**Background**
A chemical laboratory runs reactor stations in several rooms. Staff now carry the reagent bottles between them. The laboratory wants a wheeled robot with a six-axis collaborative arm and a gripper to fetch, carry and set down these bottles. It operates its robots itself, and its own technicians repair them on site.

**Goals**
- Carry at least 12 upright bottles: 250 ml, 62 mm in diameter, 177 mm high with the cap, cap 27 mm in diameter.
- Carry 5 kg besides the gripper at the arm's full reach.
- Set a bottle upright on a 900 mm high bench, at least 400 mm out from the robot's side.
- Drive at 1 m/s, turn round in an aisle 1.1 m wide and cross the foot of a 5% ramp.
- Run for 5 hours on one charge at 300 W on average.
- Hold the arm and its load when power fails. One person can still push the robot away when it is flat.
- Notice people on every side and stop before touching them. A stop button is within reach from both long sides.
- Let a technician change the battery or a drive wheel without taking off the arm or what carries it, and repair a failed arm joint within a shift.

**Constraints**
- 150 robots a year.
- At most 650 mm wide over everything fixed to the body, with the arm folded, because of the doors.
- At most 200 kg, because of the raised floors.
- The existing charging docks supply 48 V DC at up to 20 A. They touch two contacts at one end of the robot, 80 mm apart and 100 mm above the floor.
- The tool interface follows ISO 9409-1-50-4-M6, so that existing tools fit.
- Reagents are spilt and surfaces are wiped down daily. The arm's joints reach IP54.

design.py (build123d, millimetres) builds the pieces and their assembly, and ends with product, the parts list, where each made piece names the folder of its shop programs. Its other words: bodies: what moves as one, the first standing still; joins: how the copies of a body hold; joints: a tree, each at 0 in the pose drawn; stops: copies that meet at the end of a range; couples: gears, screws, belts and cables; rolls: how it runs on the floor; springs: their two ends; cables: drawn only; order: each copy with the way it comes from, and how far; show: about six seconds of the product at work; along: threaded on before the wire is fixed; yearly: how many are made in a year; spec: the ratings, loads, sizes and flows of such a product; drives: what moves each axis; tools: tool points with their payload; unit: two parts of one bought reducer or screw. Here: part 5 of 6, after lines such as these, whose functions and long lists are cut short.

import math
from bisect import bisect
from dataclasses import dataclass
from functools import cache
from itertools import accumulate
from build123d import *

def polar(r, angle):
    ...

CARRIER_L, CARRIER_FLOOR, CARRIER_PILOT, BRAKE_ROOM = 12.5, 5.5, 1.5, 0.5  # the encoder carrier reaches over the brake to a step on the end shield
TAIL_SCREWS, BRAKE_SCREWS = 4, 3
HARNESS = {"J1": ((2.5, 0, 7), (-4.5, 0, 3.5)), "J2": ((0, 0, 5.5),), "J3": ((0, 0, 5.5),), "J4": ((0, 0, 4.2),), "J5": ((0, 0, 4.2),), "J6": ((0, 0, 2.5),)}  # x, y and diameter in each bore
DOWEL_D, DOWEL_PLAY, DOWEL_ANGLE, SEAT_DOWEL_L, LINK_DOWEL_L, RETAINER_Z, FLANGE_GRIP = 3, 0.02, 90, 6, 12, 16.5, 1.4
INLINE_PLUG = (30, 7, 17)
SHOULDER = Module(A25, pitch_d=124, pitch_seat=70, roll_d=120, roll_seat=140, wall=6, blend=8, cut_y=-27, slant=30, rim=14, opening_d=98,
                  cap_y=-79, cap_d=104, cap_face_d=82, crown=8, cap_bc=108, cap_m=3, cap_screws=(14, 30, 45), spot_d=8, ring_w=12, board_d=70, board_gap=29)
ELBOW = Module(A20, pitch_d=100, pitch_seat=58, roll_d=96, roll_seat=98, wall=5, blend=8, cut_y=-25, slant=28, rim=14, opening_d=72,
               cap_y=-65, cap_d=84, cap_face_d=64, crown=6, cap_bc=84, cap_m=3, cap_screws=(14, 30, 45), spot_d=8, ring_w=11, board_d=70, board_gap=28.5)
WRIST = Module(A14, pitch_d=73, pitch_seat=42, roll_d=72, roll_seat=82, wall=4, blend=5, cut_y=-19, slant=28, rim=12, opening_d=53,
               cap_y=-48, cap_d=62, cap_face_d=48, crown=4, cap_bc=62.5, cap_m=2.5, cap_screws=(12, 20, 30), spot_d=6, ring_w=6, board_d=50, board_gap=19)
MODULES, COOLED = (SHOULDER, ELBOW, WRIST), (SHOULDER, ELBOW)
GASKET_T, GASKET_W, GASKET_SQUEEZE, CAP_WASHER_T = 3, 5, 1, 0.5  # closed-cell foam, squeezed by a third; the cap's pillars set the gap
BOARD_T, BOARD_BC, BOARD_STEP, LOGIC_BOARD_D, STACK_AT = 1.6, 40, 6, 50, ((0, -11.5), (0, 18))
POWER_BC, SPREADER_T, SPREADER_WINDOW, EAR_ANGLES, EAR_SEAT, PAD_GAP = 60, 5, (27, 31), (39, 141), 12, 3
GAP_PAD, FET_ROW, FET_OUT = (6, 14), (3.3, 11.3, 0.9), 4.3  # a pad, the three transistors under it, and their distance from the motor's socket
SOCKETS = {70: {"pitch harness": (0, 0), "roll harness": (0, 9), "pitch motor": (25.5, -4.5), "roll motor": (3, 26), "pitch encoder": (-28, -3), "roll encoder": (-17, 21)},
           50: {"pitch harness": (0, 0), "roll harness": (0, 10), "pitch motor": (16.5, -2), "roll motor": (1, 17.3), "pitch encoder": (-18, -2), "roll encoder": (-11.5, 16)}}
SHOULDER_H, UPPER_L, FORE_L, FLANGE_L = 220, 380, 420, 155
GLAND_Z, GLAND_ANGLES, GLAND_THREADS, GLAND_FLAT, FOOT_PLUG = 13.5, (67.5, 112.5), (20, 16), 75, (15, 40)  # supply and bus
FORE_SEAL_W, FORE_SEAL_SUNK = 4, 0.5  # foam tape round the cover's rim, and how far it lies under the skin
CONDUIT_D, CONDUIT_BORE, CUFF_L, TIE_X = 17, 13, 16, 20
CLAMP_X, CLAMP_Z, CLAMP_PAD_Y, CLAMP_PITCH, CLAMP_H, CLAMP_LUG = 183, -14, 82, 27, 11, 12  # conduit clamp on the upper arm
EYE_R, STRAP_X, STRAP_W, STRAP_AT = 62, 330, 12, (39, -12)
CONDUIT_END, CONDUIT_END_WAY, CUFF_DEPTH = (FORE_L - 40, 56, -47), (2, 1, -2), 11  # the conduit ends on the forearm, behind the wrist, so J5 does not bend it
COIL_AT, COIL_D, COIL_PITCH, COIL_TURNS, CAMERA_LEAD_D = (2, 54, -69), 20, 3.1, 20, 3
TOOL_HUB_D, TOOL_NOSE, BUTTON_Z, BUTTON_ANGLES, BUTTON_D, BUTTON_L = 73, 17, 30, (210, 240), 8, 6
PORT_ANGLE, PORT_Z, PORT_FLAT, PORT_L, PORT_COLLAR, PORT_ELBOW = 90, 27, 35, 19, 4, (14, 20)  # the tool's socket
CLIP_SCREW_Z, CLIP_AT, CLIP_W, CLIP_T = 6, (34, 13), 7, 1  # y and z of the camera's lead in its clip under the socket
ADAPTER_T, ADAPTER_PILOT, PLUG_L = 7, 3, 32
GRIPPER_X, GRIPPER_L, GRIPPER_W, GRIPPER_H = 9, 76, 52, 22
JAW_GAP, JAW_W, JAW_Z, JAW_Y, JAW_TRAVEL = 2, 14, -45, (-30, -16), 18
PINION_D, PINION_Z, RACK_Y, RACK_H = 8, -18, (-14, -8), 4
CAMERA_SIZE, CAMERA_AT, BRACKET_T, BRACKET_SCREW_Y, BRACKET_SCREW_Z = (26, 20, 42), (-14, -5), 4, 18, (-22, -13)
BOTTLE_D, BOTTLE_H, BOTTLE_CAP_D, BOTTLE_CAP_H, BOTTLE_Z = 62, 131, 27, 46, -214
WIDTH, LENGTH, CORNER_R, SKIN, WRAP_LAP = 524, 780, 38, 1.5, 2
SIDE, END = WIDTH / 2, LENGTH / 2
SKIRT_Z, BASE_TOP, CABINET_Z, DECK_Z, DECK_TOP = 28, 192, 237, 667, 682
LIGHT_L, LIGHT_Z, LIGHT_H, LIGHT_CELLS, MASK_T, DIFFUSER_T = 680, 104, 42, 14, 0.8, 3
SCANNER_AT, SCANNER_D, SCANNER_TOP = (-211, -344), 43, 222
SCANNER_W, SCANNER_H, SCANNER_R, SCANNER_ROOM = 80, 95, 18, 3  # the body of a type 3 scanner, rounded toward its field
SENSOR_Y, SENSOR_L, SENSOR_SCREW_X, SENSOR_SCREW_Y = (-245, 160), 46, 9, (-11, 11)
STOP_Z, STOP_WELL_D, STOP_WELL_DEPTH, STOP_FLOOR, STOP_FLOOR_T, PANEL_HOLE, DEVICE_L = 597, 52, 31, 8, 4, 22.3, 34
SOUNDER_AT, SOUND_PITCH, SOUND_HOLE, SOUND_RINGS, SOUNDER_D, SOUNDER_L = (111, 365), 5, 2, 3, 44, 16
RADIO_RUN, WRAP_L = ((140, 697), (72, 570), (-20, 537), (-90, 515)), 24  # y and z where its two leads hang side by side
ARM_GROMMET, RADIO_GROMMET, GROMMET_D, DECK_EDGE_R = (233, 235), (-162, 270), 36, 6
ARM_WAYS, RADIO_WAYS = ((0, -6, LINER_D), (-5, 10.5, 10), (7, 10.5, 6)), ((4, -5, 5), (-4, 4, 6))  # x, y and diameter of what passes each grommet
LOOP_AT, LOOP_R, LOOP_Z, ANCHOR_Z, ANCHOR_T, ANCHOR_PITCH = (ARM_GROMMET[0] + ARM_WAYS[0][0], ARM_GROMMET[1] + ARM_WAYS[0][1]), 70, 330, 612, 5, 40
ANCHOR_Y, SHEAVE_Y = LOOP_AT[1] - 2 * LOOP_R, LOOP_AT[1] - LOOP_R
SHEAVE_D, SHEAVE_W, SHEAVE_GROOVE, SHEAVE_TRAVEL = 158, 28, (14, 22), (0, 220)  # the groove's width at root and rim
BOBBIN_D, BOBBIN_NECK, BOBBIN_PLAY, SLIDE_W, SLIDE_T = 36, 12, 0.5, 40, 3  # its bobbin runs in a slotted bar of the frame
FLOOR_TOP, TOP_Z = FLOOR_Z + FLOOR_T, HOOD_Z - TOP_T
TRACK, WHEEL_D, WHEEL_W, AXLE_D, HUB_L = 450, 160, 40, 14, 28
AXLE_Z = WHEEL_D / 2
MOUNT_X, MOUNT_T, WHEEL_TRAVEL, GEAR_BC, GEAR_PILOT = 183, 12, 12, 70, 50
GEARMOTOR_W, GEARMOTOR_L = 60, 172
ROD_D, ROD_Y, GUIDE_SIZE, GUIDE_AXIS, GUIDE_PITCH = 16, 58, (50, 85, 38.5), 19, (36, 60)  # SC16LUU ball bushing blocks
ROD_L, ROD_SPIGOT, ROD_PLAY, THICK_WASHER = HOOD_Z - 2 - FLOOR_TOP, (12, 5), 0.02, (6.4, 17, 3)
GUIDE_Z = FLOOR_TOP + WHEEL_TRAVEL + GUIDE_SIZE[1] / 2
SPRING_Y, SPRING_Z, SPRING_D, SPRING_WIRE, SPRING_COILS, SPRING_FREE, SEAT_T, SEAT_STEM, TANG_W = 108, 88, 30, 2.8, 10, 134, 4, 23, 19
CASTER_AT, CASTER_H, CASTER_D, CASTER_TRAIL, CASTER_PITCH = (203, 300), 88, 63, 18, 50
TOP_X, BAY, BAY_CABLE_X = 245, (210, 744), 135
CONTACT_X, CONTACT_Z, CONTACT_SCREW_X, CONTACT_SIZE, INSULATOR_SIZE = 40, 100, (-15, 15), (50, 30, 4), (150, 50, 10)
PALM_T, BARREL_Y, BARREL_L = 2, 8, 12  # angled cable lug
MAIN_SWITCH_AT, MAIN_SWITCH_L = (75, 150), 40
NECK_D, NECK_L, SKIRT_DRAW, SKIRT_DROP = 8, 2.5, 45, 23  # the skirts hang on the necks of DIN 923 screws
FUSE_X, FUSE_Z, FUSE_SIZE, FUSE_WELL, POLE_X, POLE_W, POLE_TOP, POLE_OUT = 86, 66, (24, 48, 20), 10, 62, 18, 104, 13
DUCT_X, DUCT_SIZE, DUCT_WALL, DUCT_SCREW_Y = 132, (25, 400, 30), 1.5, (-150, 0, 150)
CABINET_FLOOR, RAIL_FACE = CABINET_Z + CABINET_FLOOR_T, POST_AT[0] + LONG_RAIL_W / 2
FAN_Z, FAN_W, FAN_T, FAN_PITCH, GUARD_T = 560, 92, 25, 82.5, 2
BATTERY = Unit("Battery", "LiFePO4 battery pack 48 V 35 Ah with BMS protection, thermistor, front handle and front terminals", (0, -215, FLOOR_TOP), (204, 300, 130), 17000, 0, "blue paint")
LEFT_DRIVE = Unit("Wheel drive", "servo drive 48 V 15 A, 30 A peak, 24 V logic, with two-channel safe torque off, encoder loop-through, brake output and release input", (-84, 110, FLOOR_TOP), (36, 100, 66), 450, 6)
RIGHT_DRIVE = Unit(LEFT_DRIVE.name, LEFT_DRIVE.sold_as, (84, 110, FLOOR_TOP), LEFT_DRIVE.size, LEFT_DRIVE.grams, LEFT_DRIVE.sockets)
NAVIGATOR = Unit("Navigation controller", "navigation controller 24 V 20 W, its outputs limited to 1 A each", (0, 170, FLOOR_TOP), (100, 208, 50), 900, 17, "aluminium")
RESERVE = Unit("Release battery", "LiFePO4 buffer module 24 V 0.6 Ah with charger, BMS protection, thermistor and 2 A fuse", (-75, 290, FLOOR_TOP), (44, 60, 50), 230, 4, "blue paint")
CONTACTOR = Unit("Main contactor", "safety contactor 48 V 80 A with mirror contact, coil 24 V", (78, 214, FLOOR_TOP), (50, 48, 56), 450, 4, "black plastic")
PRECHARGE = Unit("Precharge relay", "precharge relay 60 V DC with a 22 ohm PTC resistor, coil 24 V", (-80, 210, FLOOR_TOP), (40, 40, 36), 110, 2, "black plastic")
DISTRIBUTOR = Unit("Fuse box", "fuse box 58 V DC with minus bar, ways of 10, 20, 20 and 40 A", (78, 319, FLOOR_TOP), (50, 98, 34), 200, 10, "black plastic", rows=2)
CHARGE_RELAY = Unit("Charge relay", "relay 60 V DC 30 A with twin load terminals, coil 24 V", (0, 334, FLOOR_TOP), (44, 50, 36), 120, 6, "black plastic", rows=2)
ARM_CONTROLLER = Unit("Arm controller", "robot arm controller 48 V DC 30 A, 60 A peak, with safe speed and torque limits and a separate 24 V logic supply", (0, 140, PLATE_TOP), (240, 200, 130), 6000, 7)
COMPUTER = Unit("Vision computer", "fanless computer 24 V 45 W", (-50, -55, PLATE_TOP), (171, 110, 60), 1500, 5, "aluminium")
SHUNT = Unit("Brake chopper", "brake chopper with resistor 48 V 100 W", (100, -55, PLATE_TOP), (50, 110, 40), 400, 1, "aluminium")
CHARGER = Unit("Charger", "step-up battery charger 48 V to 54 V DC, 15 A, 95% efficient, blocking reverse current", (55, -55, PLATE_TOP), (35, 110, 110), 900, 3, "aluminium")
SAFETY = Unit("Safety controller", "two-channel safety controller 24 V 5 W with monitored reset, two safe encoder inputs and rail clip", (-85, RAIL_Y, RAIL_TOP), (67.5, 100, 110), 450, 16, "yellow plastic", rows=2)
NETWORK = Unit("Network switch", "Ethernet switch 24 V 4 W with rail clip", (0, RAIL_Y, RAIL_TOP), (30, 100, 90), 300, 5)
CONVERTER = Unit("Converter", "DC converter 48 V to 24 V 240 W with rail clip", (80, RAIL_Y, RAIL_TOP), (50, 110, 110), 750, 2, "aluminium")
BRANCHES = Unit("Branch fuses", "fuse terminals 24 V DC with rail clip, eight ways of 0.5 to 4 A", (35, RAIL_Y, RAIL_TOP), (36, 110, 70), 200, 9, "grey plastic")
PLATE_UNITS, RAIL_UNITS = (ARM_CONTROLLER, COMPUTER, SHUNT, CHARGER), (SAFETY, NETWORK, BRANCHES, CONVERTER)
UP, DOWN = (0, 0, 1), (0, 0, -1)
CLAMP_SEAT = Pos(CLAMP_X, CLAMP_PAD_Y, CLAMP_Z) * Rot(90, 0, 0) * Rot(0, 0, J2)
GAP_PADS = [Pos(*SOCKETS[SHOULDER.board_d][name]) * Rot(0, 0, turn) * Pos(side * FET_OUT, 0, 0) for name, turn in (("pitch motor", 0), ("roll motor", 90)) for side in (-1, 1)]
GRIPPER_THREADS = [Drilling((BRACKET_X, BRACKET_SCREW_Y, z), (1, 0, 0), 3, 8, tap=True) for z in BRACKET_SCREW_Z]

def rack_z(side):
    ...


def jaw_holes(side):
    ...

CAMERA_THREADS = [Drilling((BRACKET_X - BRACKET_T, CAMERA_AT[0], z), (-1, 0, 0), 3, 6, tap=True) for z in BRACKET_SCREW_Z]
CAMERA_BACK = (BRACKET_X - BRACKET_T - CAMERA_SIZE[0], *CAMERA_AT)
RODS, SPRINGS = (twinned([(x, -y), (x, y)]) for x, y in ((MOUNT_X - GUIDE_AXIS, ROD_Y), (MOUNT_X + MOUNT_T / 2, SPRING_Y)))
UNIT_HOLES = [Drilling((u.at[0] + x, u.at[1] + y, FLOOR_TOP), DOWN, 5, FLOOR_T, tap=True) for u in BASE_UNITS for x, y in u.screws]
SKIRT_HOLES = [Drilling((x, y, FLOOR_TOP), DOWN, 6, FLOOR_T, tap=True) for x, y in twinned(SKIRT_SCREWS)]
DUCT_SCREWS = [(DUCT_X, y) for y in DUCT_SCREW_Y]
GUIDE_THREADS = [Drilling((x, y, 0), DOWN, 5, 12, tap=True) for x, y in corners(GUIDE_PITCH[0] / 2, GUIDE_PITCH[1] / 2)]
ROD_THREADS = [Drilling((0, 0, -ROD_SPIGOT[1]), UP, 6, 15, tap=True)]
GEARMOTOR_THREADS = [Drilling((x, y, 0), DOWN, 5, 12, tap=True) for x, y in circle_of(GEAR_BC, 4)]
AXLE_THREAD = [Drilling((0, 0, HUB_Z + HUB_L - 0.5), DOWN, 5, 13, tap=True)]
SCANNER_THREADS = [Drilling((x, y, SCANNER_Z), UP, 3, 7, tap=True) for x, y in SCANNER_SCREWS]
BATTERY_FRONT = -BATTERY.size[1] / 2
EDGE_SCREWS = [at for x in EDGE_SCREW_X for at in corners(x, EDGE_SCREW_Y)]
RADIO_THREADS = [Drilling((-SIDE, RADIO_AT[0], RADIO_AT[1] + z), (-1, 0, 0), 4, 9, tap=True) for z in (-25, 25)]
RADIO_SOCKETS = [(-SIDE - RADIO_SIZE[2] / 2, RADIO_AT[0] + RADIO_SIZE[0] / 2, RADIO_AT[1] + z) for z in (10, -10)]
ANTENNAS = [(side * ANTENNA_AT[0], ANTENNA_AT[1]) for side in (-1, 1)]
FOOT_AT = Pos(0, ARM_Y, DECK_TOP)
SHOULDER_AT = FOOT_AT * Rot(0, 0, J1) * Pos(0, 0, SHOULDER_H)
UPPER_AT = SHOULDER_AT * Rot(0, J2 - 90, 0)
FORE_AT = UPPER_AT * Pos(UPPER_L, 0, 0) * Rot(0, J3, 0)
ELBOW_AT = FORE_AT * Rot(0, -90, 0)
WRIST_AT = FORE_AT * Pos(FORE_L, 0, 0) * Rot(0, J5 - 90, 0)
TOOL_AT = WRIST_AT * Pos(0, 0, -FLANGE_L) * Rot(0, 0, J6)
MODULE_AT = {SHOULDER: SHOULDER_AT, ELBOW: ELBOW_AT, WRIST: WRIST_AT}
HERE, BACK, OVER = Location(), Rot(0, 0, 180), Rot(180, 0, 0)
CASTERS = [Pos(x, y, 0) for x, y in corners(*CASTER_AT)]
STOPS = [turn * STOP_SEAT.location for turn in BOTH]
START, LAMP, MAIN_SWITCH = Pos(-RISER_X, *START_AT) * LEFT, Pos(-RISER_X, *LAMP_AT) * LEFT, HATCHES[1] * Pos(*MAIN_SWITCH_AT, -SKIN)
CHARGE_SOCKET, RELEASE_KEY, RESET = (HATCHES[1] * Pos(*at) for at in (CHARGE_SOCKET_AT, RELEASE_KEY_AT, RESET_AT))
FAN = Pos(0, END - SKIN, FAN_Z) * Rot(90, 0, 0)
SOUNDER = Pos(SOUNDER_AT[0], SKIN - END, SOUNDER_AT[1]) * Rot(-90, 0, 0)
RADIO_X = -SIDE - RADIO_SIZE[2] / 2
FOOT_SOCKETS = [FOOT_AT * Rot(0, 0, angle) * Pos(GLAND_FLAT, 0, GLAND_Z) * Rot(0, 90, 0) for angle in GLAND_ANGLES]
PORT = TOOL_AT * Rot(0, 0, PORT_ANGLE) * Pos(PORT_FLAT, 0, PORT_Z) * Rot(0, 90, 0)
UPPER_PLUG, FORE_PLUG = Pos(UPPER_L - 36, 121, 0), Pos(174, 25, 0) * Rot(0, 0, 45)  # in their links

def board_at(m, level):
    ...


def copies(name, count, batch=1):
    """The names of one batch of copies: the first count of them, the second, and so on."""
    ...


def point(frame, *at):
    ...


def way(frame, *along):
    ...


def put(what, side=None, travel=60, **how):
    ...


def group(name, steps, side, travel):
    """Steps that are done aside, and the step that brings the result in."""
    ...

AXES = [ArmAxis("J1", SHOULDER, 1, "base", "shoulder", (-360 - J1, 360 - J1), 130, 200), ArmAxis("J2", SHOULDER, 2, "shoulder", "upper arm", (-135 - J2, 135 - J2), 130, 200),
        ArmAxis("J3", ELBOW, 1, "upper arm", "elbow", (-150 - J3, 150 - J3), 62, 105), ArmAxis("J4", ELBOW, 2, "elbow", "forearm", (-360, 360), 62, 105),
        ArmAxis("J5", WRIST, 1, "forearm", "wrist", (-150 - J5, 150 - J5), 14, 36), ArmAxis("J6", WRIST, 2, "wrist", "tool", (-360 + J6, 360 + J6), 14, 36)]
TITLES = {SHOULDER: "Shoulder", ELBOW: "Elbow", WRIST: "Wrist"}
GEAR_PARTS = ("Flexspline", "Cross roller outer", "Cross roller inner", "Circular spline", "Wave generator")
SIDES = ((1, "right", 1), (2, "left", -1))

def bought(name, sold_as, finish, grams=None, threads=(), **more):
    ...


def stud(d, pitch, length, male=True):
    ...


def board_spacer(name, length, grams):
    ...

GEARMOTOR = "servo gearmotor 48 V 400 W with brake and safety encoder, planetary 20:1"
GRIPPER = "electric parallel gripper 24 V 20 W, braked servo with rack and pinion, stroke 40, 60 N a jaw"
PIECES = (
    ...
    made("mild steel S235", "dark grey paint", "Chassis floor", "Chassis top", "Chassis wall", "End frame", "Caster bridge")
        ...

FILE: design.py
    | bought("Gearmotor", GEARMOTOR, "black paint", 2500, GEARMOTOR_THREADS) | bought("Gearmotor shaft", GEARMOTOR, "steel", 250, AXLE_THREAD)
    | bought("Drive wheel", "drive wheel 160 x 40, polyurethane tyre on a keyed hub", "dark grey plastic", 1650) | bought("Axle washer", "shaft end washer 5.3 x 22 x 2", "zinc steel", 6)
    | bought("Guide rod", f"hardened precision shaft {ROD_D} g6 x {ROD_L}, one end stepped to {ROD_SPIGOT[0]} and tapped M6", "steel", threads=ROD_THREADS, material="hardened shaft steel")
    | bought("Thick washer", "thick washer DIN 7349, {} x {} x {}".format(*THICK_WASHER), "zinc steel", 3)
    | bought("Guide block", "linear ball bushing block SC16LUU", "aluminium", 370, GUIDE_THREADS)
    | bought("Skirt screw", "shoulder screw DIN 923 M6, neck 8 x 2.5", "zinc steel", 6, stud(6, 1, 9)) | bought("Cable lug", "angled crimp lug 6 mm2, hole 5.3", "steel", 4, material="copper")
    | bought("Laser scanner", "safety laser scanner 80 x 80 x 95, 270 degrees, IEC 61496 type 3, two OSSD outputs, field-set inputs, 24 V 6 W", "#26383a plastic", 800, SCANNER_THREADS)
    | bought("Edge sensor", "photoelectric obstacle sensor 24 V 0.5 W", "#6b1a22 plastic", 25)
    | bought("Light bar", "LED bar green 24 V 6 W, 660 mm", "#b6f5a0 plastic", 120) | bought("Main switch", "battery switch 60 V 60 A, 22 mm", "black plastic", 90, stud(22, 1, -7))
    | bought("Start button", "push button 24 V, 22 mm", "steel", 35, stud(22, 1, 12)) | bought("Stop button", "emergency stop button 24 V, two contacts, 22 mm", "#a3203c plastic", 50, stud(22, 1, 12))
    | bought("Reset button", "guarded push button 24 V, 22 mm", "blue plastic", 35, stud(22, 1, 12)) | bought("Release switch", "key switch 24 V 2 A, two contacts, 22 mm", "steel", 50, stud(22, 1, 12))
    | bought("Charge socket", "keyed touch-proof two-pole socket 60 V 25 A with cap, 22 mm", "black plastic", 35, stud(22, 1, 12))
    | bought("Main fuse", "battery terminal fuse 58 V DC 60 A in an insulated holder", "red plastic", 45) | bought("Charge fuse", "battery terminal fuse 58 V DC 30 A in an insulated holder", "red plastic", 45)
    | bought("Cable duct", "wiring duct with retaining lips {0} x {2} x {1}".format(*DUCT_SIZE), "grey plastic", material="PVC")
    | bought("Pilot lamp", "LED pilot lamp 24 V 0.3 W, 8 mm", "steel", 6, stud(8, 0.75, 12)) | bought("Panel nut", "panel nut M22 x 1", "steel", 6, stud(22, 1, 4, male=False))
    | bought("Lamp nut", "panel nut M8 x 0.75", "steel", 1, stud(8, 0.75, 4, male=False)) | bought("Plate spacer", "steel spacer 4.3 x 10 x 8", "zinc steel", 4)
    | bought("Mounting rail", "top-hat rail EN 60715 35 x 7.5", "zinc steel", 95) | bought("Magnet catch", "ferrite pot magnet 16 mm with collar, 15 N on sheet", "steel", 14)
    | bought("Flush pull", "snap-in flush pull 88 x 33 with finger lip", "black plastic", 12, material="ABS") | bought("Radio", "wireless bridge 24 V 5 W", "black plastic", 220, RADIO_THREADS)
    | bought("Fan", "fan 92 x 25, 24 V 3 W", "black plastic", 100) | bought("Finger guard", "finger guard 92 x 92", "black plastic", 12, material="ABS") | {"Lock nut": {"bought": "ISO10511 M4"}}
    | bought("Arm grommet", "split grommet for a 36 mm hole and 21 + 10 + 6 mm cable", "black rubber", material="rubber EPDM")
    | bought("Radio grommet", "split grommet for a 36 mm hole and 5 + 6 mm cable", "black rubber", material="rubber EPDM")
    | bought("Antenna", "whip antenna 2.4 GHz with M8 stud", "black plastic", 35, stud(8, 1.25, 16)) | bought("Sounder", "warning sounder 24 V 1 W, 44 mm", "black plastic", 25) | {"Clinch nut": {"bought": "CLINCH M6"}}

    | bought("Foot plug", "keyed two-pole panel socket 63 V 40 A with its plug, thread M20 x 1.5", "black plastic", 70, stud(20, 1.5, FOOT_PLUG[0]))
    | bought("Bus plug", "screened M12 panel socket, X-coded, eight poles, with its plug, thread M16 x 1.5", "black plastic", 40, stud(16, 1.5, FOOT_PLUG[0]))
    | bought("Shell seal", "self-adhesive foam tape 4 x 4.5", "white plastic", material="foam") | {"Sheave nut": {"bought": "ISO7040 M6"}}
    | bought("Forearm seal", f"self-adhesive closed-cell foam tape {FORE_SEAL_W} x {GASKET_T}", "black rubber", material="foam")
    | bought("Lead wrap", "hook-and-loop cable tie 24 mm", "#1d2440 plastic", 1, material="fabric") | bought("Conduit tie", "cable tie 4 mm", "white plastic", 0.5, material="PA6")
    | {"Foot dowel": {"bought": "ISO2338 6x16"}, "Tool dowel": {"bought": "ISO2338 6x12"}}
    | {"Seat dowel": {"bought": f"ISO2338 {DOWEL_D}x{SEAT_DOWEL_L}"}, "Link dowel": {"bought": f"ISO2338 {DOWEL_D}x{LINK_DOWEL_L}"}, "Board pillar": {"bought": f"STANDOFF M3x{SPREADER_T + PAD_GAP}"}}
    | board_spacer("Wrist board pillar", WRIST.board_gap, 4) | board_spacer("Board spacer", BOARD_STEP, 1.3)
    | bought("Gap pad", "soft insulating thermal gap pad 6 W/mK, self-adhesive, {} x {} x 3.5".format(*GAP_PAD), "grey plastic", 0.7, material="silicone")
    | bought("Harness plug", "keyed in-line plug and socket, ten poles, 16 A on doubled pins", "black plastic", 7)
    | bought("Tool socket", "keyed M8 panel socket, eight poles, 24 V 1.5 A, with rear header, thread M10 x 1", "steel", 8, [*stud(10, 1, 10), {"male": False, "d": 8, "pitch": 1, "from": [0, 0, PORT_COLLAR], "to": [0, 0, PORT_COLLAR - 6.5]}])
    | bought("Tool plug", "keyed angled M8 plug", "black plastic", 10, stud(8, 1, 6))
    | {f"{j.name} grommet": {"bought": f"split grommet for a {j.a.bore_d} mm hole and {' + '.join(str(way[2]) for way in HARNESS[j.name])} mm cable", "finish": "black rubber", "material": "rubber EPDM"} for j in AXES}
    | bought("Encoder sleeve", f"slit insulating sleeve 4.2 x 4.9 x {CARRIER_FLOOR}", "white plastic", 0.1, material="silicone")
    | bought("Cap washer", "captive sealing washer 3.1 x 5.5 x 0.5", "white plastic", material="PA6") | bought("Wrist cap washer", "captive sealing washer 2.6 x 4.5 x 0.5", "white plastic", material="PA6")
    | bought("Conduit strap", "hook-and-loop strap 12 mm", "black plastic", 5, material="fabric") | bought("Teach button", "sealed push button 24 V, 8 mm", "steel", 2)
    | bought("Gripper body", GRIPPER, "#1c1d21 paint", 260, GRIPPER_THREADS) | bought("Gripper pinion", GRIPPER, "steel", 40)
    | bought("Right jaw", GRIPPER, "aluminium", 35, jaw_holes(1)) | bought("Left jaw", GRIPPER, "aluminium", 35, jaw_holes(-1))
    | bought("Camera", "miniature Ethernet camera 24 V 3 W", "aluminium", 60, CAMERA_THREADS + [{"male": False, "d": 8, "pitch": 1, "from": CAMERA_BACK, "to": (CAMERA_BACK[0] + 6, *CAMERA_AT)}])
    | bought("Camera plug", "keyed M8 plug", "black plastic", 10, stud(8, 1, 6)) | bought("Lead clip", "P-clip for 3 mm cable, hole 3.4", "black plastic", 0.3, material="PA6")
    | bought("Bottle", "amber glass bottle 250 ml", "#4a2a12 plastic", 170, [{"male": True, "d": 22, "pitch": 3, "from": [0, 0, BOTTLE_H], "to": [0, 0, BOTTLE_H + 14]}], material="glass", prop=True)
    | bought("Bottle cap", "bottle cap GL 22", "white plastic", 12, [{"male": False, "d": 22, "pitch": 3, "from": [0, 0, BOTTLE_H], "to": [0, 0, BOTTLE_H + 14]}], material="PP", prop=True))


def board_steps(m, out, back):
    """A module's boards. Each is made fast before the next comes; the power board is plugged in the hand, before it goes in."""
    k = MODULES.index(m) + 1
    logic = [put(names, back) for names in (copies("Board spacer", 3, 2 * k - 1), f"Control board-{k}", copies("Board spacer", 3, 2 * k), f"Bus board-{k}", copies("Board screw", 3, k))]
    if m not in COOLED:
        return [put(copies("Wrist board pillar", 3), back), put("Wrist power board-1", back), *logic]
    power = [put(copies("Board pillar", 3, k), back), *(put(names, out) for names in (copies("Gap pad", len(GAP_PADS), k), f"Power board-{k}", copies("Board screw", 3, len(MODULES) + k)))]
    return [*group(f"{TITLES[m].lower()} boards", [put(f"{TITLES[m]} heat spreader-1"), *power, *logic], back, 60), put(copies("Spreader screw", 2, k), back)]


def placed_by(steps):
    return [name for step in steps for name in (placed_by(step["steps"]) if "group" in step else step["put"]) if name[0] != "@"]


def cap_parts(m):
    kind, batch = ("Wrist cap", 1) if m is WRIST else ("Cap", MODULES.index(m) + 1)
    return [[f"{TITLES[m]} gasket-1"], [f"{TITLES[m]} cap-1"], copies(f"{kind} washer", 4, batch),
            [name for which, count in (("short", 1), ("middle", 2), ("long", 1)) for name in copies(f"{kind} {which} screw", count, batch)]]


def bodies():
    out = {"base": [], "shoulder": [*copies("Shoulder ring", 2), "Arm rating plate-1"],
           "upper arm": ["Upper arm-1", "Shoulder cover-1", "Elbow cover-1", *copies("Cover screw", 8), "Conduit clamp-1", *copies("Clamp screw", 2), "Conduit tie-1", "Harness plug-1"],
           "elbow": ["Elbow ring-1", "Forearm ring-1"],
           "forearm": ["Forearm-1", "Forearm cover-1", "Forearm seal-1", *copies("Forearm cover screw", 2), "Wrist cover-1", *copies("Cover screw", 4, 3), "Conduit strap-1", "Conduit end-1", "Harness plug-2"],
           "wrist": ["Wrist ring-1"],
           "tool": ["Tool flange-1", *copies("Teach button", 2), "Tool dowel-1", "Adapter-1", *copies("Adapter screw", 4), "Gripper body-1", *copies("Gripper screw", 4), "Camera bracket-1",
                    *copies("Bracket screw", 2), "Camera-1", *copies("Camera screw", 2), "Camera plug-1", "Lead clip-1", "Clip screw-1", "Tool socket-1", "Tool plug-1", "Bottle-1", "Bottle cap-1"],
           "gripper pinion": ["Gripper pinion-1"],
           "sheave": [*copies("Sheave half", 2), "Sheave bobbin-1", "Sheave bolt-1", "Thick washer-5", "Sheave nut-1"]}
    for m, title in TITLES.items():
        out[title.lower()] += [f"{title} housing-1", *placed_by(board_steps(m, UP, DOWN)), *(name for step in cap_parts(m) for name in step)]
    for j in AXES:
        out[j.housing] += [*map(j.one, ("Motor housing", "Shaft seal", "Wave washer", "Stator", "End shield", "Encoder head", "Encoder carrier", "Tube bearing outer", "Lead sleeve", "Flexspline", "Cross roller outer")),
                           *j.common("Encoder sleeve"), *j.some("Bearing outer", 2), *j.some("Tail screw", TAIL_SCREWS), *j.some("Gear screw", j.a.gear_n), *j.common("Encoder screw", 2),
                           *j.common("Retaining screw", 2), *j.common("Seat dowel"), j.brake[0], *j.some("Brake screw", BRAKE_SCREWS)]
        out[j.link] += [*map(j.one, ("Cross roller inner", "Circular spline", "Output flange", "Output tube", "Nose seal", "Output encoder ring", "Tube bearing inner")), j.grommet,
                        *j.some("Link screw", j.a.link_n), *j.common("Flange screw", 2), *j.common("Link dowel")]
        out[f"{j.name} rotor"] = [*map(j.one, ("Rotor shaft", "Rotor", "Wave generator", "Motor encoder ring")), j.brake[1], *j.some("Bearing inner", 2)]
    for k, side, _ in SIDES:
        out[f"{side} jaw"] = [f"{side.title()} jaw-1", f"Finger-{k}", *copies("Finger pad", 2, k), *copies("Finger screw", 2, k)]
        out[f"{side} carrier"] = [f"Wheel carrier-{k}", *copies("Guide block", 2, k), *copies("Guide screw", 8, k), f"Gearmotor-{k}", *copies("Gearmotor screw", 4, k)]
        out[f"{side} wheel"] = [f"{name}-{k}" for name in ("Gearmotor shaft", "Drive wheel", "Axle washer", "Axle screw")]
    for k in range(1, 5):
        out[f"caster fork {k}"], out[f"caster wheel {k}"] = [f"Caster fork-{k}"], [f"Caster wheel-{k}"]
    return out


def joins():
    def all_to(pieces, other, kind):
        return [[piece, other, kind] for piece in pieces]

    # MIG on chassis and frame, TIG stitches on the sheet; bonds are retaining compound on the joints' metal parts, silicone adhesive on pads and sleeves,
    # transfer tape on bands, foam, rating plates, sounder and lights, and structural acrylic on printed pieces, buttons and magnets
    out = (all_to(copies("Chassis wall", 2) + copies("End frame", 2) + copies("Caster bridge", 4), "Chassis floor-1", "weld") + all_to(copies("Chassis wall", 2) + copies("End frame", 2), "Chassis top-1", "weld")
           + all_to(["Front riser-1", "Rear riser-1", *copies("Riser spacer", 6), *copies("Post", 4), "Sheave guide-1"], "Cabinet floor-1", "weld")
           + all_to(["Post-1", "Post-4", *copies("Cross rail", 3)], "Long rail-1", "weld") + all_to(["Post-2", "Post-3", "Sheave guide-1", *copies("Cross rail", 3)], "Long rail-2", "weld")
           + all_to(["Rear shell-1", "Shell rim-1", "Jamb-1"], "Front shell-1", "weld") + [["Rear shell-1", "Shell rim-1", "weld"]] + [[f"Skirt flange-{k}", f"Skirt-{k}", "weld"] for k in (1, 2)]
           + all_to(["Rubber band-1", "Stop well-1"], "Front shell-1", "glue") + all_to(["Rubber band-2", "Stop well-2"], "Rear shell-1", "glue")
           + all_to(copies("Magnet catch", 4), "Jamb-1", "glue") + all_to(copies("Magnet catch", 4), "Side panel-1", "magnet") + all_to([f"{u.name}-1" for u in RAIL_UNITS], "Mounting rail-1", "snap")
           + all_to(["Arm grommet-1", "Radio grommet-1"], "Deck-1", "snap") + all_to(copies("Foot dowel", 2), "Deck-1", "press") + all_to(copies("Teach button", 2), "Tool flange-1", "glue")
           + [["Flush pull-1", "Side panel-1", "snap"], ["Base rating plate-1", "Skirt-1", "glue"], ["Arm rating plate-1", "Shoulder housing-1", "glue"], ["Conduit strap-1", "Forearm-1", "tie"],
              ["Conduit end-1", "Forearm-1", "glue"], ["Tool dowel-1", "Tool flange-1", "press"], ["Battery pad-1", "Battery bar-1", "glue"], ["Shell seal-1", "Cabinet floor-1", "glue"],
              ["Sounder-1", "Front shell-1", "glue"], ["Conduit liner-1", "Arm grommet-1", "press"], ["Forearm seal-1", "Forearm cover-1", "glue"]]
           + all_to(copies("Panel hook", 2), "Side panel-1", "weld") + all_to(copies("Clinch nut", len(EDGE_SCREWS)), "Shell rim-1", "press"))
    for k in (1, 2):
        out += all_to([f"Skirt-{k}", f"Light mask-{k}", f"Light bar-{k}"], f"Diffuser-{k}", "glue") + all_to(copies("Finger pad", 2, k), f"Finger-{k}", "glue")
    for k, m in enumerate(COOLED, 1):
        out += all_to(copies("Board pillar", 3, k), f"{TITLES[m]} heat spreader-1", "press") + all_to(copies("Gap pad", len(GAP_PADS), k), f"{TITLES[m]} heat spreader-1", "glue")
    for j, ring in zip(AXES, RINGS):
        out.append([ring, f"{TITLES[j.module]} housing-1", "glue"])
    for j in AXES:
        out += (all_to([j.one("Rotor"), j.one("Motor encoder ring")], j.one("Rotor shaft"), "glue") + all_to([j.one("Wave generator"), *j.some("Bearing inner", 2)], j.one("Rotor shaft"), "press")
                + all_to([j.one("Stator"), j.some("Bearing outer", 2)[0]], j.one("Motor housing"), "glue") + all_to([j.one("Output flange"), j.one("Output encoder ring")], j.one("Output tube"), "glue")
                + [[j.one("Shaft seal"), j.one("Motor housing"), "press"], [j.one("Nose seal"), j.one("Output flange"), "press"], [j.one("Tube bearing outer"), j.one("Encoder carrier"), "press"]]
                + all_to(j.common("Seat dowel"), j.one("Motor housing"), "press") + all_to(j.common("Link dowel"), j.one("Output flange"), "press")
                + all_to([j.one("Lead sleeve"), *j.common("Encoder sleeve")], j.one("Encoder carrier"), "glue") + [[j.grommet, j.one("Output tube"), "press"]])
    return out


RINGS = ("Shoulder ring-1", "Shoulder ring-2", "Elbow ring-1", "Forearm ring-1", "Wrist ring-1")


def joints():
    def hinge(name, on, moves, at, axis, **more):
        return {"name": name, "type": "hinge", "on": on, "moves": moves, "at": at, "axis": list(axis), **more}

    out = [hinge(j.name, j.on, j.moves, point(j.seat, 0, 0, j.a.ring_top - j.a.ring_w / 2), j.axis, range=j.range) for j in AXES]
    out += [hinge(f"{j.name} rotor", j.housing, f"{j.name} rotor", point(j.seat), j.axis) for j in AXES]
    out.append(hinge("gripper pinion", "tool", "gripper pinion", point(TOOL_AT, GRIPPER_X, 0, PINION_Z), way(TOOL_AT, 0, 1, 0)))
    for k, side, sign in SIDES:
        out.append({"name": f"{side} jaw", "type": "slide", "on": "tool", "moves": f"{side} jaw", "at": point(TOOL_AT, GRIPPER_X, RACK_Y[0], rack_z(sign)), "axis": way(TOOL_AT, sign, 0, 0), "range": [-JAW_GAP, JAW_TRAVEL]})
        out.append({"name": f"{side} suspension", "type": "slide", "on": "base", "moves": f"{side} carrier", "at": [*RODS[2 * k - 1], GUIDE_Z], "axis": list(UP), "range": [-WHEEL_TRAVEL, WHEEL_TRAVEL]})
        out.append(hinge(f"{side} wheel", f"{side} carrier", f"{side} wheel", [sign * TRACK / 2, 0, AXLE_Z], (1, 0, 0)))
    out.append({"name": "take-up", "type": "turn-slide", "on": "base", "moves": "sheave", "at": [RAIL_FACE + SLIDE_T / 2, SHEAVE_Y, LOOP_Z], "axis": list(UP), "about": [1, 0, 0],
                "range": {"slide": list(SHEAVE_TRAVEL)}, "holds_by": "load"})
    for k, at in enumerate(CASTERS, 1):
        out.append(hinge(f"caster swivel {k}", "base", f"caster fork {k}", point(at, 0, 0, CASTER_H - 8), UP))
        out.append(hinge(f"caster wheel {k}", f"caster fork {k}", f"caster wheel {k}", point(at, 0, CASTER_TRAIL, CASTER_D / 2), (1, 0, 0)))
    return out


# ---------------------------------------------------------------- cables
def cable(d, *through, finish="black rubber"):
    """through: body, frame, point and direction in that frame."""
    return {"d": d, "finish": finish, "through": [[body, point(frame, *at), way(frame, *along)] for body, frame, at, along in through]}


def run(d, body, frame, *points):
    """Straight runs between these points, with their corners rounded to four diameters where there is room."""
    points = [Vector(p) for p in points]
    legs = [b - a for a, b in zip(points, points[1:])]
    want = [0, *(4 * d * math.tan(math.radians(u.get_angle(v)) / 2) for u, v in zip(legs, legs[1:])), 0]
    fits = [min(1, (leg.length - 1) / max(a + b, 1e-6)) for leg, a, b in zip(legs, want, want[1:])]
    cuts = [w * min(a, b) for w, a, b in zip(want, [1, *fits], [*fits, 1])]
    return [(body, frame, tuple(p), tuple(leg)) for a, b, leg, first, last in zip(points, points[1:], legs, cuts, cuts[1:]) for p in (a + leg.normalized() * first, b - leg.normalized() * last)]


def wire(d, *points, finish="black rubber"):
    return cable(d, *run(d, "base", HERE, *points), finish=finish)


def down_to(unit, k, z):
    """The last two points of a cable that drops from this height into a unit's socket."""
    return (*unit.socket(k)[:2], z), unit.socket(k)


def up_from(unit, k, z):
    return down_to(unit, k, z)[::-1]


def board_socket(m, name, leaving=False, aside=0):
    x, y = SOCKETS[m.board_d][name]
    return TITLES[m].lower(), board_at(m, 0), (x + aside, y, BOARD_T), UP if leaving else DOWN


def motor_lead(a):
    """Points and directions in the actuator: from the winding out round the brake, in a bend of three diameters, and on through the carrier's slot."""
    r, bend = a.tail_bc / 2, 3 * a.lead_d
    rest = bend - r + a.lead_r
    drop = math.sqrt(bend**2 - rest**2)
    return [((a.lead_r, 0, -2 - a.stator_l), (drop, 0, -rest)), ((r, 0, -2 - a.stator_l - drop), DOWN), ((r, 0, a.brake_back), DOWN), ((r - 2, 0, a.tail_end), (-0.4, 0, -1))]


def encoder_lead(a):
    return [((-a.lead_r, 0, a.tail_end + z), DOWN) for z in (CARRIER_FLOOR, 1)]


def module_cables(m):
    """Motor with brake, and encoder, of both actuators to the power board; the flat cables between the boards."""
    a, body, at, out = m.drive, TITLES[m].lower(), MODULE_AT[m], []
    for name, side, d, points in (("motor", 1, a.lead_d, motor_lead(a)), ("encoder", -1, 2, encoder_lead(a))):
        leaves = lambda seat: [(body, at * seat, *spot) for spot in points]
        past_tail = (body, at, (side * (a.lead_r - 2), m.pitch_seat + a.tail_end - 3 - d / 2, -math.sqrt((a.case_d / 2) ** 2 - (a.lead_r - 2) ** 2)), (-0.3 * side, -0.6, 0.8))
        out += [cable(d, *leaves(m.pitch), board_socket(m, f"pitch {name}")), cable(d, *leaves(m.roll), past_tail, board_socket(m, f"roll {name}"))]
    return out + [cable(1, (body, board_at(m, level), (*STACK_AT[level], 0), DOWN), (body, board_at(m, level + 1), (*STACK_AT[level], BOARD_T), DOWN), finish="white plastic") for level in (0, 1)]


def arm_cables():
    out = [lead for m in MODULES for lead in module_cables(m)]
    tail = {m: -m.roll_seat - m.drive.tail_end for m in MODULES}
    for angle, (x, y, d) in zip(GLAND_ANGLES, HARNESS["J1"]):  # supply and bus, from the foot's sockets through J1
        out.append(cable(d, *run(d, "base", FOOT_AT, (*polar(GLAND_FLAT - FOOT_PLUG[0], angle), GLAND_Z), (x, y, GLAND_Z), (x, y, 29)), ("base", FOOT_AT, (x, y, 38), UP),
                         ("shoulder", SHOULDER_AT, (x * 0.8, -2, tail[SHOULDER] - 20), UP), ("shoulder", SHOULDER_AT, (x * 0.8, -5.4, tail[SHOULDER]), (0, -0.35, 1)),
                         ("shoulder", SHOULDER_AT, (x * 0.8, -11.5, -46), (0, -0.2, 1)), board_socket(SHOULDER, "roll harness", aside=x)))
    upper, fore, tool = (HARNESS[axis][0][2] for axis in ("J2", "J4", "J6"))
    near, far = ([point(plug, side * INLINE_PLUG[0] / 2, 0, 0) for plug in (UPPER_PLUG, FORE_PLUG)] for side in (-1, 1))
    out += [cable(upper, board_socket(SHOULDER, "pitch harness", True), *run(upper, "upper arm", UPPER_AT, (0, 121, 0), (0, 140, 0), (70, 136, 0), (260, 121, 0), near[0])),
            cable(upper, *run(upper, "upper arm", UPPER_AT, far[0], (UPPER_L, 121, 0), (UPPER_L, 102, 0)), board_socket(ELBOW, "pitch harness")),
            cable(fore, board_socket(ELBOW, "roll harness", True), ("elbow", ELBOW_AT, (0, -3, tail[ELBOW] - 2), DOWN), *run(fore, "forearm", FORE_AT, (130, 0, 0), (149, 0, 0), near[1])),
            cable(fore, *run(fore, "forearm", FORE_AT, far[1], (209, 60, 0), (340, 72, 0), (384, 83, 0), (FORE_L, 93, 0), (FORE_L, 78, 0)), board_socket(WRIST, "pitch harness"))]
    header, plug = PORT_FLAT - PORT_L, PORT_FLAT + PORT_COLLAR + PORT_ELBOW[0]
    out.append(cable(tool, board_socket(WRIST, "roll harness", True), ("wrist", WRIST_AT, (0, -6.5, -28), (0, 0.6, -0.8)), ("wrist", WRIST_AT, (0, -2.5, tail[WRIST] - 5), DOWN),
                     *run(tool, "tool", TOOL_AT, (0, 0, 44), (0, 0, PORT_Z), (0, header, PORT_Z))))
    out += [cable(1.5, *run(1.5, "tool", TOOL_AT, *((*polar(r, angle), BUTTON_Z) for r in (TOOL_HUB_D / 2 - BUTTON_L, 9)), (-2.6, header, PORT_Z + z))) for angle, z in zip(BUTTON_ANGLES, (-1.5, 1.5))]
    out.append(cable(4, *run(4, "tool", TOOL_AT, (0, plug, PORT_Z - PORT_ELBOW[1]), (0, plug, PINION_Z), (0, GRIPPER_W / 2, PINION_Z))))
    x, y = LOOP_AT
    eye, end = ELBOW.roll_seat + ELBOW.ring_w / 2, Vector(CONDUIT_END) + Vector(CONDUIT_END_WAY).normalized() * CUFF_DEPTH
    loop = [((x, ANCHOR_Y, ANCHOR_Z + CUFF_DEPTH), DOWN), ((x, ANCHOR_Y, LOOP_Z), DOWN), ((x, y - LOOP_R, LOOP_Z - LOOP_R), (0, 1, 0)), ((x, y, LOOP_Z), UP), ((x, y, DECK_TOP + 7), UP)]
    out.append(cable(CONDUIT_D, *(("base", HERE, *spot) for spot in loop), ("base", HERE, (x - 12, y - 4, 731), (-0.5, -0.1, 0.85)), ("base", HERE, (170, 212, 800), (-0.5, -0.1, 0.85)),
                     ("upper arm", UPPER_AT, (62, 70, -78), (0.82, 0, 0.56)), *(("upper arm", UPPER_AT * CLAMP_SEAT, (along, 0, CLAMP_H), (1, 0, 0)) for along in (0, TIE_X)), ("upper arm", UPPER_AT, (282, 52, -32), (0.8, -0.35, -0.5)),
                     ("elbow", ELBOW_AT, (-EYE_R, 0, -eye), (0.1, 0, -1)), ("forearm", FORE_AT, (188, 3, -53), (1, 0.15, 0.3)), ("forearm", FORE_AT, (250, 22, -25), (1, 0.3, 0.45)),
                     ("forearm", FORE_AT, (STRAP_X, *STRAP_AT), (1, 0.12, -0.235)), ("forearm", FORE_AT, CONDUIT_END, CONDUIT_END_WAY), ("forearm", FORE_AT, tuple(end), CONDUIT_END_WAY)))
    plug = (CAMERA_BACK[0] - PLUG_L, *CAMERA_AT)
    coil = [("wrist", WRIST_AT * Pos(COIL_AT) * Rot(0, 0, -90 * k), (0, COIL_D / 2, -COIL_PITCH * k / 4), (math.pi * COIL_D, 0, -COIL_PITCH)) for k in range(4 * COIL_TURNS + 2)]
    on_tool = [*(((side * CLIP_W / 2, *CLIP_AT), (-1, 0, 0)) for side in (1, -1)), ((-33, 25, 16), (-1, -0.5, 0.2)), ((-85, 4, 20), (-1, -0.25, -0.25)), ((plug[0] - 13, -6, 5), (0, -0.65, -0.75)), (plug, (1, 0, 0))]
    out.append(cable(CAMERA_LEAD_D, ("forearm", FORE_AT, tuple(end), CONDUIT_END_WAY), *coil, *(("tool", TOOL_AT, *spot) for spot in on_tool)))
    return out


def deck_cables():
    (u, v), out = RADIO_GROMMET, []
    supply, bus = [(ARM_GROMMET[0] + x, ARM_GROMMET[1] + y) for x, y, _ in ARM_WAYS[1:]]
    plugs = [[point(FOOT_AT, *polar(GLAND_FLAT + FOOT_PLUG[1] + more, angle), GLAND_Z) for more in (0, 19)] for angle in GLAND_ANGLES]
    out.append(wire(10, *plugs[0], (78, 300, 748), (126, 284, 742), (*supply, 716), (*supply, 610), (130, 250, 540), *down_to(ARM_CONTROLLER, 4, 470)))
    out.append(wire(6, *plugs[1], (-30, 300, 722), (90, 256, 740), (125, 250, 700), (200, 290, 704), (*bus, 720), (*bus, 560), (190, 255, 520), *down_to(ARM_CONTROLLER, 3, 460)))
    out.append(wire(5, *((LOOP_AT[0], ANCHOR_Y, ANCHOR_Z + more) for more in (CUFF_DEPTH, 40)), (LOOP_AT[0], 25, ANCHOR_Z + 40), (LOOP_AT[0], 0, ANCHOR_Z - 20), *down_to(COMPUTER, 4, 440)))
    hanging = [[(RADIO_X + aside, y, z) for y, z in RADIO_RUN] + [(RADIO_X, socket[1] + more, socket[2]) for more in (80, 12)] for aside, socket in zip((3.1, -2.6), RADIO_SOCKETS)]
    out.append(wire(5, *up_from(NETWORK, 4, 480), (u + 4, v - 5, 590), (u + 4, v - 5, 706), (-205, 180, 703), *hanging[0], finish="#27549c plastic"))
    out.append(wire(6, *up_from(BRANCHES, 6, 490), (u - 4, v + 4, 590), (u - 4, v + 4, 712), (-205, 203, 709), *hanging[1]))
    return out + [wire(3, (ax, ay, DECK_TOP - 16), (ax, ay, 560), *down_to(COMPUTER, 2 + k, 450)) for k, (ax, ay) in enumerate(ANTENNAS)]


def up_the_back(x, unit, k, z):
    """The last points of a cable that rises from the base behind the electrical plate."""
    return (x, 305, 215), (x, 305, z), *down_to(unit, k, z)


def cabinet_cables():
    pairs = [(CONVERTER, 0, BRANCHES, 0, 402), (BRANCHES, 1, SAFETY, 0, 410), (BRANCHES, 2, NETWORK, 0, 385), (BRANCHES, 3, COMPUTER, 0, 418), (BRANCHES, 7, ARM_CONTROLLER, 6, 412),
             (NETWORK, 1, COMPUTER, 1, 395), (NETWORK, 2, ARM_CONTROLLER, 0, 426), (SAFETY, 3, ARM_CONTROLLER, 1, 434), (SHUNT, 0, ARM_CONTROLLER, 2, 442)]
    out = [wire(6 if a is CONVERTER else 4, *up_from(a, i, z), *down_to(b, k, z)) for a, i, b, k, z in pairs]
    out += [wire(4, point(at, 0, 0, STOP_FLOOR - DEVICE_L), point(at, 0, 0, -42), point(at, -70, 30, -60), *down_to(SAFETY, 1 + k, 500)) for k, at in enumerate(STOPS)]
    out += [wire(3, point(FAN, 0, 0, FAN_T + GUARD_T), point(FAN, 0, 0, 70), *down_to(BRANCHES, 4, 510)), wire(3, point(SOUNDER, 0, 0, SOUNDER_L), point(SOUNDER, 0, 0, 50), *down_to(SAFETY, 6, 402))]
    out += [wire(3, point(RESET, 0, 0, -DEVICE_L), point(RESET, 0, 0, -60), (-105, 300, 540), *down_to(SAFETY, 12, 540)),
            wire(3, point(RELEASE_KEY, 0, 4, -DEVICE_L), point(RELEASE_KEY, 0, 4, -65), (25, 325, 544), *down_to(SAFETY, 13, 544))]
    out += [wire(d, *up_from(DISTRIBUTOR, i, z), *down_to(unit, k, z)) for d, i, unit, k, z in ((10, 2, ARM_CONTROLLER, 5, 440), (5, 7, CONVERTER, 1, 452))]
    rising = ((NAVIGATOR, 12, 20, BRANCHES, 5, 472), (NAVIGATOR, 13, -20, SAFETY, 4, 480), (NAVIGATOR, 14, 0, NETWORK, 3, 520), (CONTACTOR, 2, 45, SAFETY, 5, 464),
              (PRECHARGE, 1, -60, SAFETY, 7, 456), (RIGHT_DRIVE, 3, 58, SAFETY, 8, 488), (LEFT_DRIVE, 3, -92, SAFETY, 9, 448),
              (RIGHT_DRIVE, 4, 66, SAFETY, 14, 496), (LEFT_DRIVE, 4, -80, SAFETY, 15, 504), (RESERVE, 0, -70, BRANCHES, 8, 466))
    return out + [wire(4, *up_from(source, i, 215), *up_the_back(*rest)) for source, i, *rest in rising]


def from_battery(x, aside, up):
    """The first points of a battery lead: up from its terminal, back over the pack, and through the duct at this place in it."""
    y, high, end = BATTERY.at[1] + BATTERY_FRONT - POLE_OUT, BASE_TOP + up, DUCT_SIZE[1] / 2 + 30
    return (x, y, FLOOR_TOP + POLE_TOP), (x, y, TOP_Z - 2), (x, -325, TOP_Z - 2), (x, -275, high), (DUCT_X + aside, -end, high), (DUCT_X + aside, end, high)

def base_cables():
    sx, sy, sz = point(MAIN_SWITCH, 0, 0, -MAIN_SWITCH_L)
    plus = [(*from_battery(FUSE_X, 5, 20), (sx, 285, BASE_TOP + 10), (sx, 300, sz - 9), (sx, sy, sz - 9)),
            ((sx, sy, sz + 9), (sx, 316, sz + 9), (10, 316, sz + 9), *down_to(DISTRIBUTOR, 4, sz + 9)),
            (*up_from(DISTRIBUTOR, 0, 130), *down_to(CONTACTOR, 1, 130)), (*up_from(CONTACTOR, 0, 145), *down_to(DISTRIBUTOR, 1, 145))]
    out = [wire(8, *points, finish="red plastic") for points in plus]
    out += [wire(d, *from_battery(x, aside, up), *down_to(unit, k, BASE_TOP + up))
            for d, x, aside, up, unit, k in ((8, POLE_X, 5, 9, DISTRIBUTOR, 5), (6, -FUSE_X, -5, 8, CHARGE_RELAY, 0), (3, -POLE_X, -5, 17, NAVIGATOR, 15))]
    out += [wire(d, *up_from(a, i, z), *down_to(b, k, z))
            for d, a, i, b, k, z in ((3, NAVIGATOR, 16, CHARGE_RELAY, 1, 110), (6, CHARGE_RELAY, 3, DISTRIBUTOR, 9, 104), (4, CONTACTOR, 3, PRECHARGE, 0, 118),
                                     (3, RESERVE, 1, LEFT_DRIVE, 5, 124), (3, RESERVE, 2, RIGHT_DRIVE, 5, 132))]
    out += [wire(6, point(CHARGE_SOCKET, 0, 0, -DEVICE_L), point(CHARGE_SOCKET, 0, 0, -60), *down_to(CHARGE_RELAY, 2, 100)),
            wire(3, point(RELEASE_KEY, 0, -4, -DEVICE_L), point(RELEASE_KEY, 0, -4, -55), *down_to(RESERVE, 3, 115)),
            wire(6, *up_from(CHARGER, 2, 394), (8, 322, 394), (8, 322, 190), *down_to(CHARGE_RELAY, 5, 165))]
    out += [wire(3, point(at, 0, 0, -DEVICE_L), point(at, 0, 0, -150), *down_to(NAVIGATOR, 2 + k, 195)) for k, at in enumerate((START, LAMP))]
    for (k, side, s), drive in zip(SIDES, (RIGHT_DRIVE, LEFT_DRIVE)):
        # The contacts' leads rise one behind the other, past the switches and through the cabinet's floor, to the charger
        riser = [(50, 343 + 9 * k, 96 + 12 * k), (50, 343 + 9 * k, 154 + 7 * k), (51.5, 306 + 9 * k, 174 + 7 * k), (51.5, 306 + 9 * k, 395 + 7 * k)]
        out.append(wire(4, *((s * CONTACT_X, y, CONTACT_Z + BARREL_Y) for y in (END + INSULATOR_SIZE[2] - BARREL_L, 366)), *riser, *down_to(CHARGER, 2 - k, 395 + 7 * k)))
        out += [wire(7, *up_from(DISTRIBUTOR, 9 - 3 * k, 170), *down_to(drive, 2, 170)), wire(3, *up_from(drive, 1, 125), *down_to(NAVIGATOR, k - 1, 125))]
        out.append(cable(7, *run(7, "base", HERE, *up_from(drive, 0, 165), (s * 74, 60, 165)), (f"{side} carrier", HERE, (s * 55, -10, AXLE_Z + GEARMOTOR_W / 2), DOWN)))
        # Scanner, two edge sensors and light bar of this side, along the side bay and through the wall's cable way
        starts = [[(SCANNER_AT[0], SCANNER_AT[1] + SCANNER_W / 2, 150), (SCANNER_AT[0], -285, 150)], *([(SENSOR_SCREW_X - SIDE, -s * y, z) for z in (TOP_Z - 1, 160)] for y in SENSOR_Y),
                  [(SKIN + DIFFUSER_T + 7 - SIDE, -s * 180, LIGHT_Z), (-220, -s * 180, LIGHT_Z)]]
        for n, start in enumerate(starts):
            (a, b), z, y = [(-s * px, -s * py, pz) for px, py, pz in start], 150 - 7 * n, 190 + 8 * n
            bay = [(s * BAY_CABLE_X, min(b[1] + 25, -SPRING_Y - 2 * SPRING_D), z), (s * BAY_CABLE_X, y, z)] if b[1] < 0 else [(s * BAY_CABLE_X, y, z)]
            out.append(wire(4 if n == 0 else 3, a, b, *bay, *down_to(NAVIGATOR, 3 + k + 2 * n, z)))
        outputs = [(-s * (SCANNER_AT[0] + 12), -s * y, 160) for y in (SCANNER_AT[1] + SCANNER_W / 2, -290)]
        bay = [(s * BAY_CABLE_X, -265, 157)] * (s < 0) + [(s * BAY_CABLE_X, 240, 150), (s * 34, 240, 150), (s * 34, 240, 215)]
        out.append(wire(4, *outputs, *bay, *up_the_back(s * 34, SAFETY, 9 + k, 520 + 8 * k)))
    return out


# ---------------------------------------------------------------- order of assembly
def actuator_steps(j):
    """Both bearings are pressed onto the shaft by their inner rings, and slide into their seats; the wave generator is pressed on while the shaft's bare tail is backed."""
    front, rear = map(list, zip(j.some("Bearing outer", 2), j.some("Bearing inner", 2)))
    output = [put(j.one("Output flange")), put(j.one("Nose seal"), j.back, 20), put(j.one("Output tube"), j.back, 20), put(j.common("Link dowel"), j.out, 20)]
    encoder = [put(j.one("Encoder carrier")), put([j.one("Tube bearing outer"), j.one("Tube bearing inner")], j.out, 15), put(j.one("Encoder head"), j.out, 15), put(j.common("Encoder screw", 2), j.out, 15)]
    return [put(j.one("Motor housing")), put(j.common("Seat dowel"), j.out, 20), put(j.one("Shaft seal"), j.back), put(j.one("Stator"), j.back),
            *group(f"{j.name} rotor", [put(j.one("Rotor shaft")), put(j.one("Rotor"), j.back, 70), put(front, j.out, 50), put(rear, j.back, 40)], j.back, 90),
            *group(f"{j.name} end shield", [put(j.one("End shield")), put(j.one("Wave washer"), j.out, 15)], j.back, 40),
            put([*map(j.one, GEAR_PARTS)], j.out, 45), put(j.common("Retaining screw", 2), j.out, 35), put(j.brake, j.back, 25), put(j.some("Brake screw", BRAKE_SCREWS), j.back, 25), put(j.one("Motor encoder ring"), j.back, 10),
            *group(f"{j.name} output", output, j.out, 130), put(j.common("Flange screw", 2), j.out, 15), put(j.one("Output encoder ring"), j.back, 15), *group(f"{j.name} encoder", encoder, j.back, 20),
            put(j.some("Tail screw", TAIL_SCREWS), j.back, 45), put([j.one("Lead sleeve"), *j.common("Encoder sleeve")], j.back, 45), put(j.grommet, j.out, 15)]


def module_steps(m):
    roll, pitch = [j for j in AXES if j.module is m][:: 1 if m is SHOULDER else -1]
    steps = [put(f"{TITLES[m]} housing-1")]
    for j in (roll, pitch):
        steps += [*group(f"{j.name} actuator", actuator_steps(j), j.out, 85), put(j.some("Gear screw", j.a.gear_n), j.out), *(put(ring, j.out) for ring, at in zip(RINGS, AXES) if at is j)]
    return steps + board_steps(m, pitch.out, pitch.back) + [put(names, pitch.back) for names in cap_parts(m)]


def arm_steps():
    j1, j2, j3, j4, j5, j6 = AXES
    fasten = lambda j, travel=70: put(j.some("Link screw", j.a.link_n), j.out, travel)
    close = lambda j: [put(f"{TITLES[j.module]} cover-1", j.out, 15), put(copies("Cover screw", 4, MODULES.index(j.module) + 1), j.out, 15)]
    return [put("Foot-1"), *(put(name, way(at), 25) for name, at in zip(("Foot plug-1", "Bus plug-1"), FOOT_SOCKETS)),
            *group("shoulder module", module_steps(SHOULDER), j1.back, 60), fasten(j1), put("Arm rating plate-1", j2.back, 20), put("Upper arm-1", j2.out), fasten(j2),
            *group("elbow module", module_steps(ELBOW), j3.back, 60), fasten(j3), put("Forearm-1", j4.out, 30), fasten(j4, 90),
            *group("wrist module", module_steps(WRIST), j5.back, 60), fasten(j5), put("Tool flange-1", j6.out, 30), fasten(j6), put("Tool socket-1", way(PORT), 25),
            put("Harness plug-1", path=[[36 * v for v in way(UPPER_AT, 1, 0, 0)], [40 * v for v in j3.out]]), put("Harness plug-2", way(FORE_AT * FORE_PLUG, 0, -1, 0)),
            *(put(f"Teach button-{k}", way(TOOL_AT, *polar(1, angle), 0), 15) for k, angle in enumerate(BUTTON_ANGLES, 1)), *close(j2), *close(j3), *close(j5),
            *group("sealed cover", [put("Forearm cover-1"), put("Forearm seal-1", in_place="wound")], j4.out, 70),
            put(copies("Forearm cover screw", 2), j4.out), put("Conduit clamp-1", j2.back, 20), put(copies("Clamp screw", 2), j2.back, 30),
            put("Conduit strap-1", in_place="wound"), put("Conduit end-1", way(FORE_AT, *DOWN), 15)]


def tool_steps():
    below, left = way(TOOL_AT, *DOWN), way(TOOL_AT, -1, 0, 0)
    steps = [put("Tool dowel-1", below, 15), put("Adapter-1", below, 15), put(copies("Adapter screw", 4), below, 25), put(["Gripper body-1", "Gripper pinion-1", "Right jaw-1", "Left jaw-1"], below, 20),
             put(copies("Gripper screw", 4), below, 35), *group("camera", [put("Camera bracket-1"), put("Camera-1", left, 15), put(copies("Camera screw", 2), way(TOOL_AT, 1, 0, 0), 15)], left, 20),
             put(copies("Bracket screw", 2), left, 20), put("Camera plug-1", left, 15), *(put(name, way(PORT), 15) for name in ("Lead clip-1", "Clip screw-1", "Tool plug-1"))]
    for k, side, sign in SIDES:
        outward = way(TOOL_AT, sign, 0, 0)
        steps += [*group(f"{side} finger", [put(f"Finger-{k}"), put(copies("Finger pad", 2, k), way(TOOL_AT, -sign, 0, 0), 15)], outward, 20), put(copies("Finger screw", 2, k), outward, 20)]
    return steps + group("bottle", [put("Bottle-1"), put("Bottle cap-1", UP, 20)], below, 60)


def base_steps():
    rear, fore = (0, 1, 0), (0, -1, 0)
    steps = [put("Chassis floor-1"), put(copies("Caster bridge", 4), UP), put(copies("Chassis wall", 2), UP), put("Chassis top-1", UP), put("End frame-1", fore), put("End frame-2", rear),
             *(put([f"Caster {part}-{k}" for part in ("plate", "fork", "wheel")], DOWN, 70) for k in range(1, 5)), put(copies("Caster screw", 16), DOWN, 70), put(copies("Skirt screw", len(SKIRT_HOLES)), DOWN, 20),
             *(put(f"Battery rail-{k}", path=[[-30 * s, 0, 0], [0, 0, 170]]) for k, _, s in SIDES), put(copies("Rail screw", 4), DOWN, 25)]
    for k, side, s in SIDES:
        out, inward = (s, 0, 0), (-s, 0, 0)
        for n in (2 * k - 1, 2 * k):
            steps += [put(f"Guide block-{n}", out, 120), put(f"Guide rod-{n}", UP, 170), put(f"Thick washer-{n}", DOWN, 10), put(f"Rod screw-{n}", DOWN, 25)]
        steps += [put(copies("Spring seat", 2, k), out, 90), put(copies("Seat screw", 2, k), UP, 25),
                  *group(f"{side} drive unit", [put(f"Wheel carrier-{k}"), put([f"Gearmotor-{k}", f"Gearmotor shaft-{k}"], inward), put(copies("Gearmotor screw", 4, k), out, 30)], out, 260),
                  put(copies("Guide screw", 8, k), out, 70), put(copies("Wheel spring", 2, k), out, 90), put(f"Drive wheel-{k}", out), put(f"Axle washer-{k}", out, 20), put(f"Axle screw-{k}", out, 30),
                  *group(f"scanner {k}", [put(f"Scanner bracket-{k}"), put(f"Laser scanner-{k}", UP, 20), put(copies("Scanner screw", 4, k), DOWN, 20)], inward, 150), put(copies("Shelf screw", 2, k), inward, 20)]
    steps += [put(["Navigation controller-1", "Main contactor-1", "Precharge relay-1", *copies("Wheel drive", 2), *copies("Battery keeper", 2)], UP, 170), put(copies("Keeper screw", 2), UP, 170),
              *(put(f"{u.name}-1", path=[[0, 0, 10], [0, 160, 0]]) for u in (RESERVE, DISTRIBUTOR, CHARGE_RELAY)), put(copies("Unit screw", len(UNIT_HOLES)), UP, 100),
              put("Battery-1", fore, 360), *group("battery bar", [put("Battery bar-1"), put("Battery pad-1", rear, 15)], fore, 40), put(copies("Bar screw", 2), fore, 40),
              put(["Main fuse-1", "Charge fuse-1"], fore, 40), put(copies("Fuse screw", 2), fore, 40),
              put("Hood top-1", UP), put("Cable duct-1", UP, 20), put(copies("Duct screw", len(DUCT_SCREWS)), UP, 45), put(copies("Edge sensor", 4), UP, 30), put(copies("Sensor screw", 8), UP, 20)]
    for k, _, s in SIDES:
        skirt = [put(f"Skirt-{k}"), put(f"Skirt flange-{k}", DOWN, 20), put(f"Diffuser-{k}", (s, 0, 0), 20), put(f"Light bar-{k}", (s, 0, 0), 20), put(f"Light mask-{k}", (-s, 0, 0), 20)]
        steps += [{"group": f"skirt {k}", "steps": skirt}, put(f"@skirt {k}", path=[[0, -s * SKIRT_DRAW, 0], [0, 0, -SKIRT_DROP], [-s * (WIDTH + 30), 0, 0]]),
                  put(f"Scanner cover-{k}", path=[[0, 0, 36], [-130 * s, -130 * s, 0]])]
    hatch = [put("Rear hatch-1"), put("Insulator-1", rear, 20), put(copies("Insulator screw", 2), fore, 20), put(copies("Charging contact", 2), rear, 20), put(copies("Contact screw", 4), rear, 20),
             put(copies("Cable lug", 2), fore, 20), put(copies("Terminal screw", 2), fore, 20), put("Main switch-1", fore), put("Panel nut-4", rear),
             put(["Charge socket-1", "Release switch-1"], rear), put(copies("Panel nut", 2, 3), fore, 40)]
    return steps + [put("Base rating plate-1", fore, 10), put(copies("Scanner cover screw", 4), UP, 20), put("Front hatch-1", fore, 20), put(copies("Hatch screw", 4), fore, 20),
                    *group("rear hatch", hatch, rear, 60), put(copies("Hatch screw", 4, 2), rear, 20)]
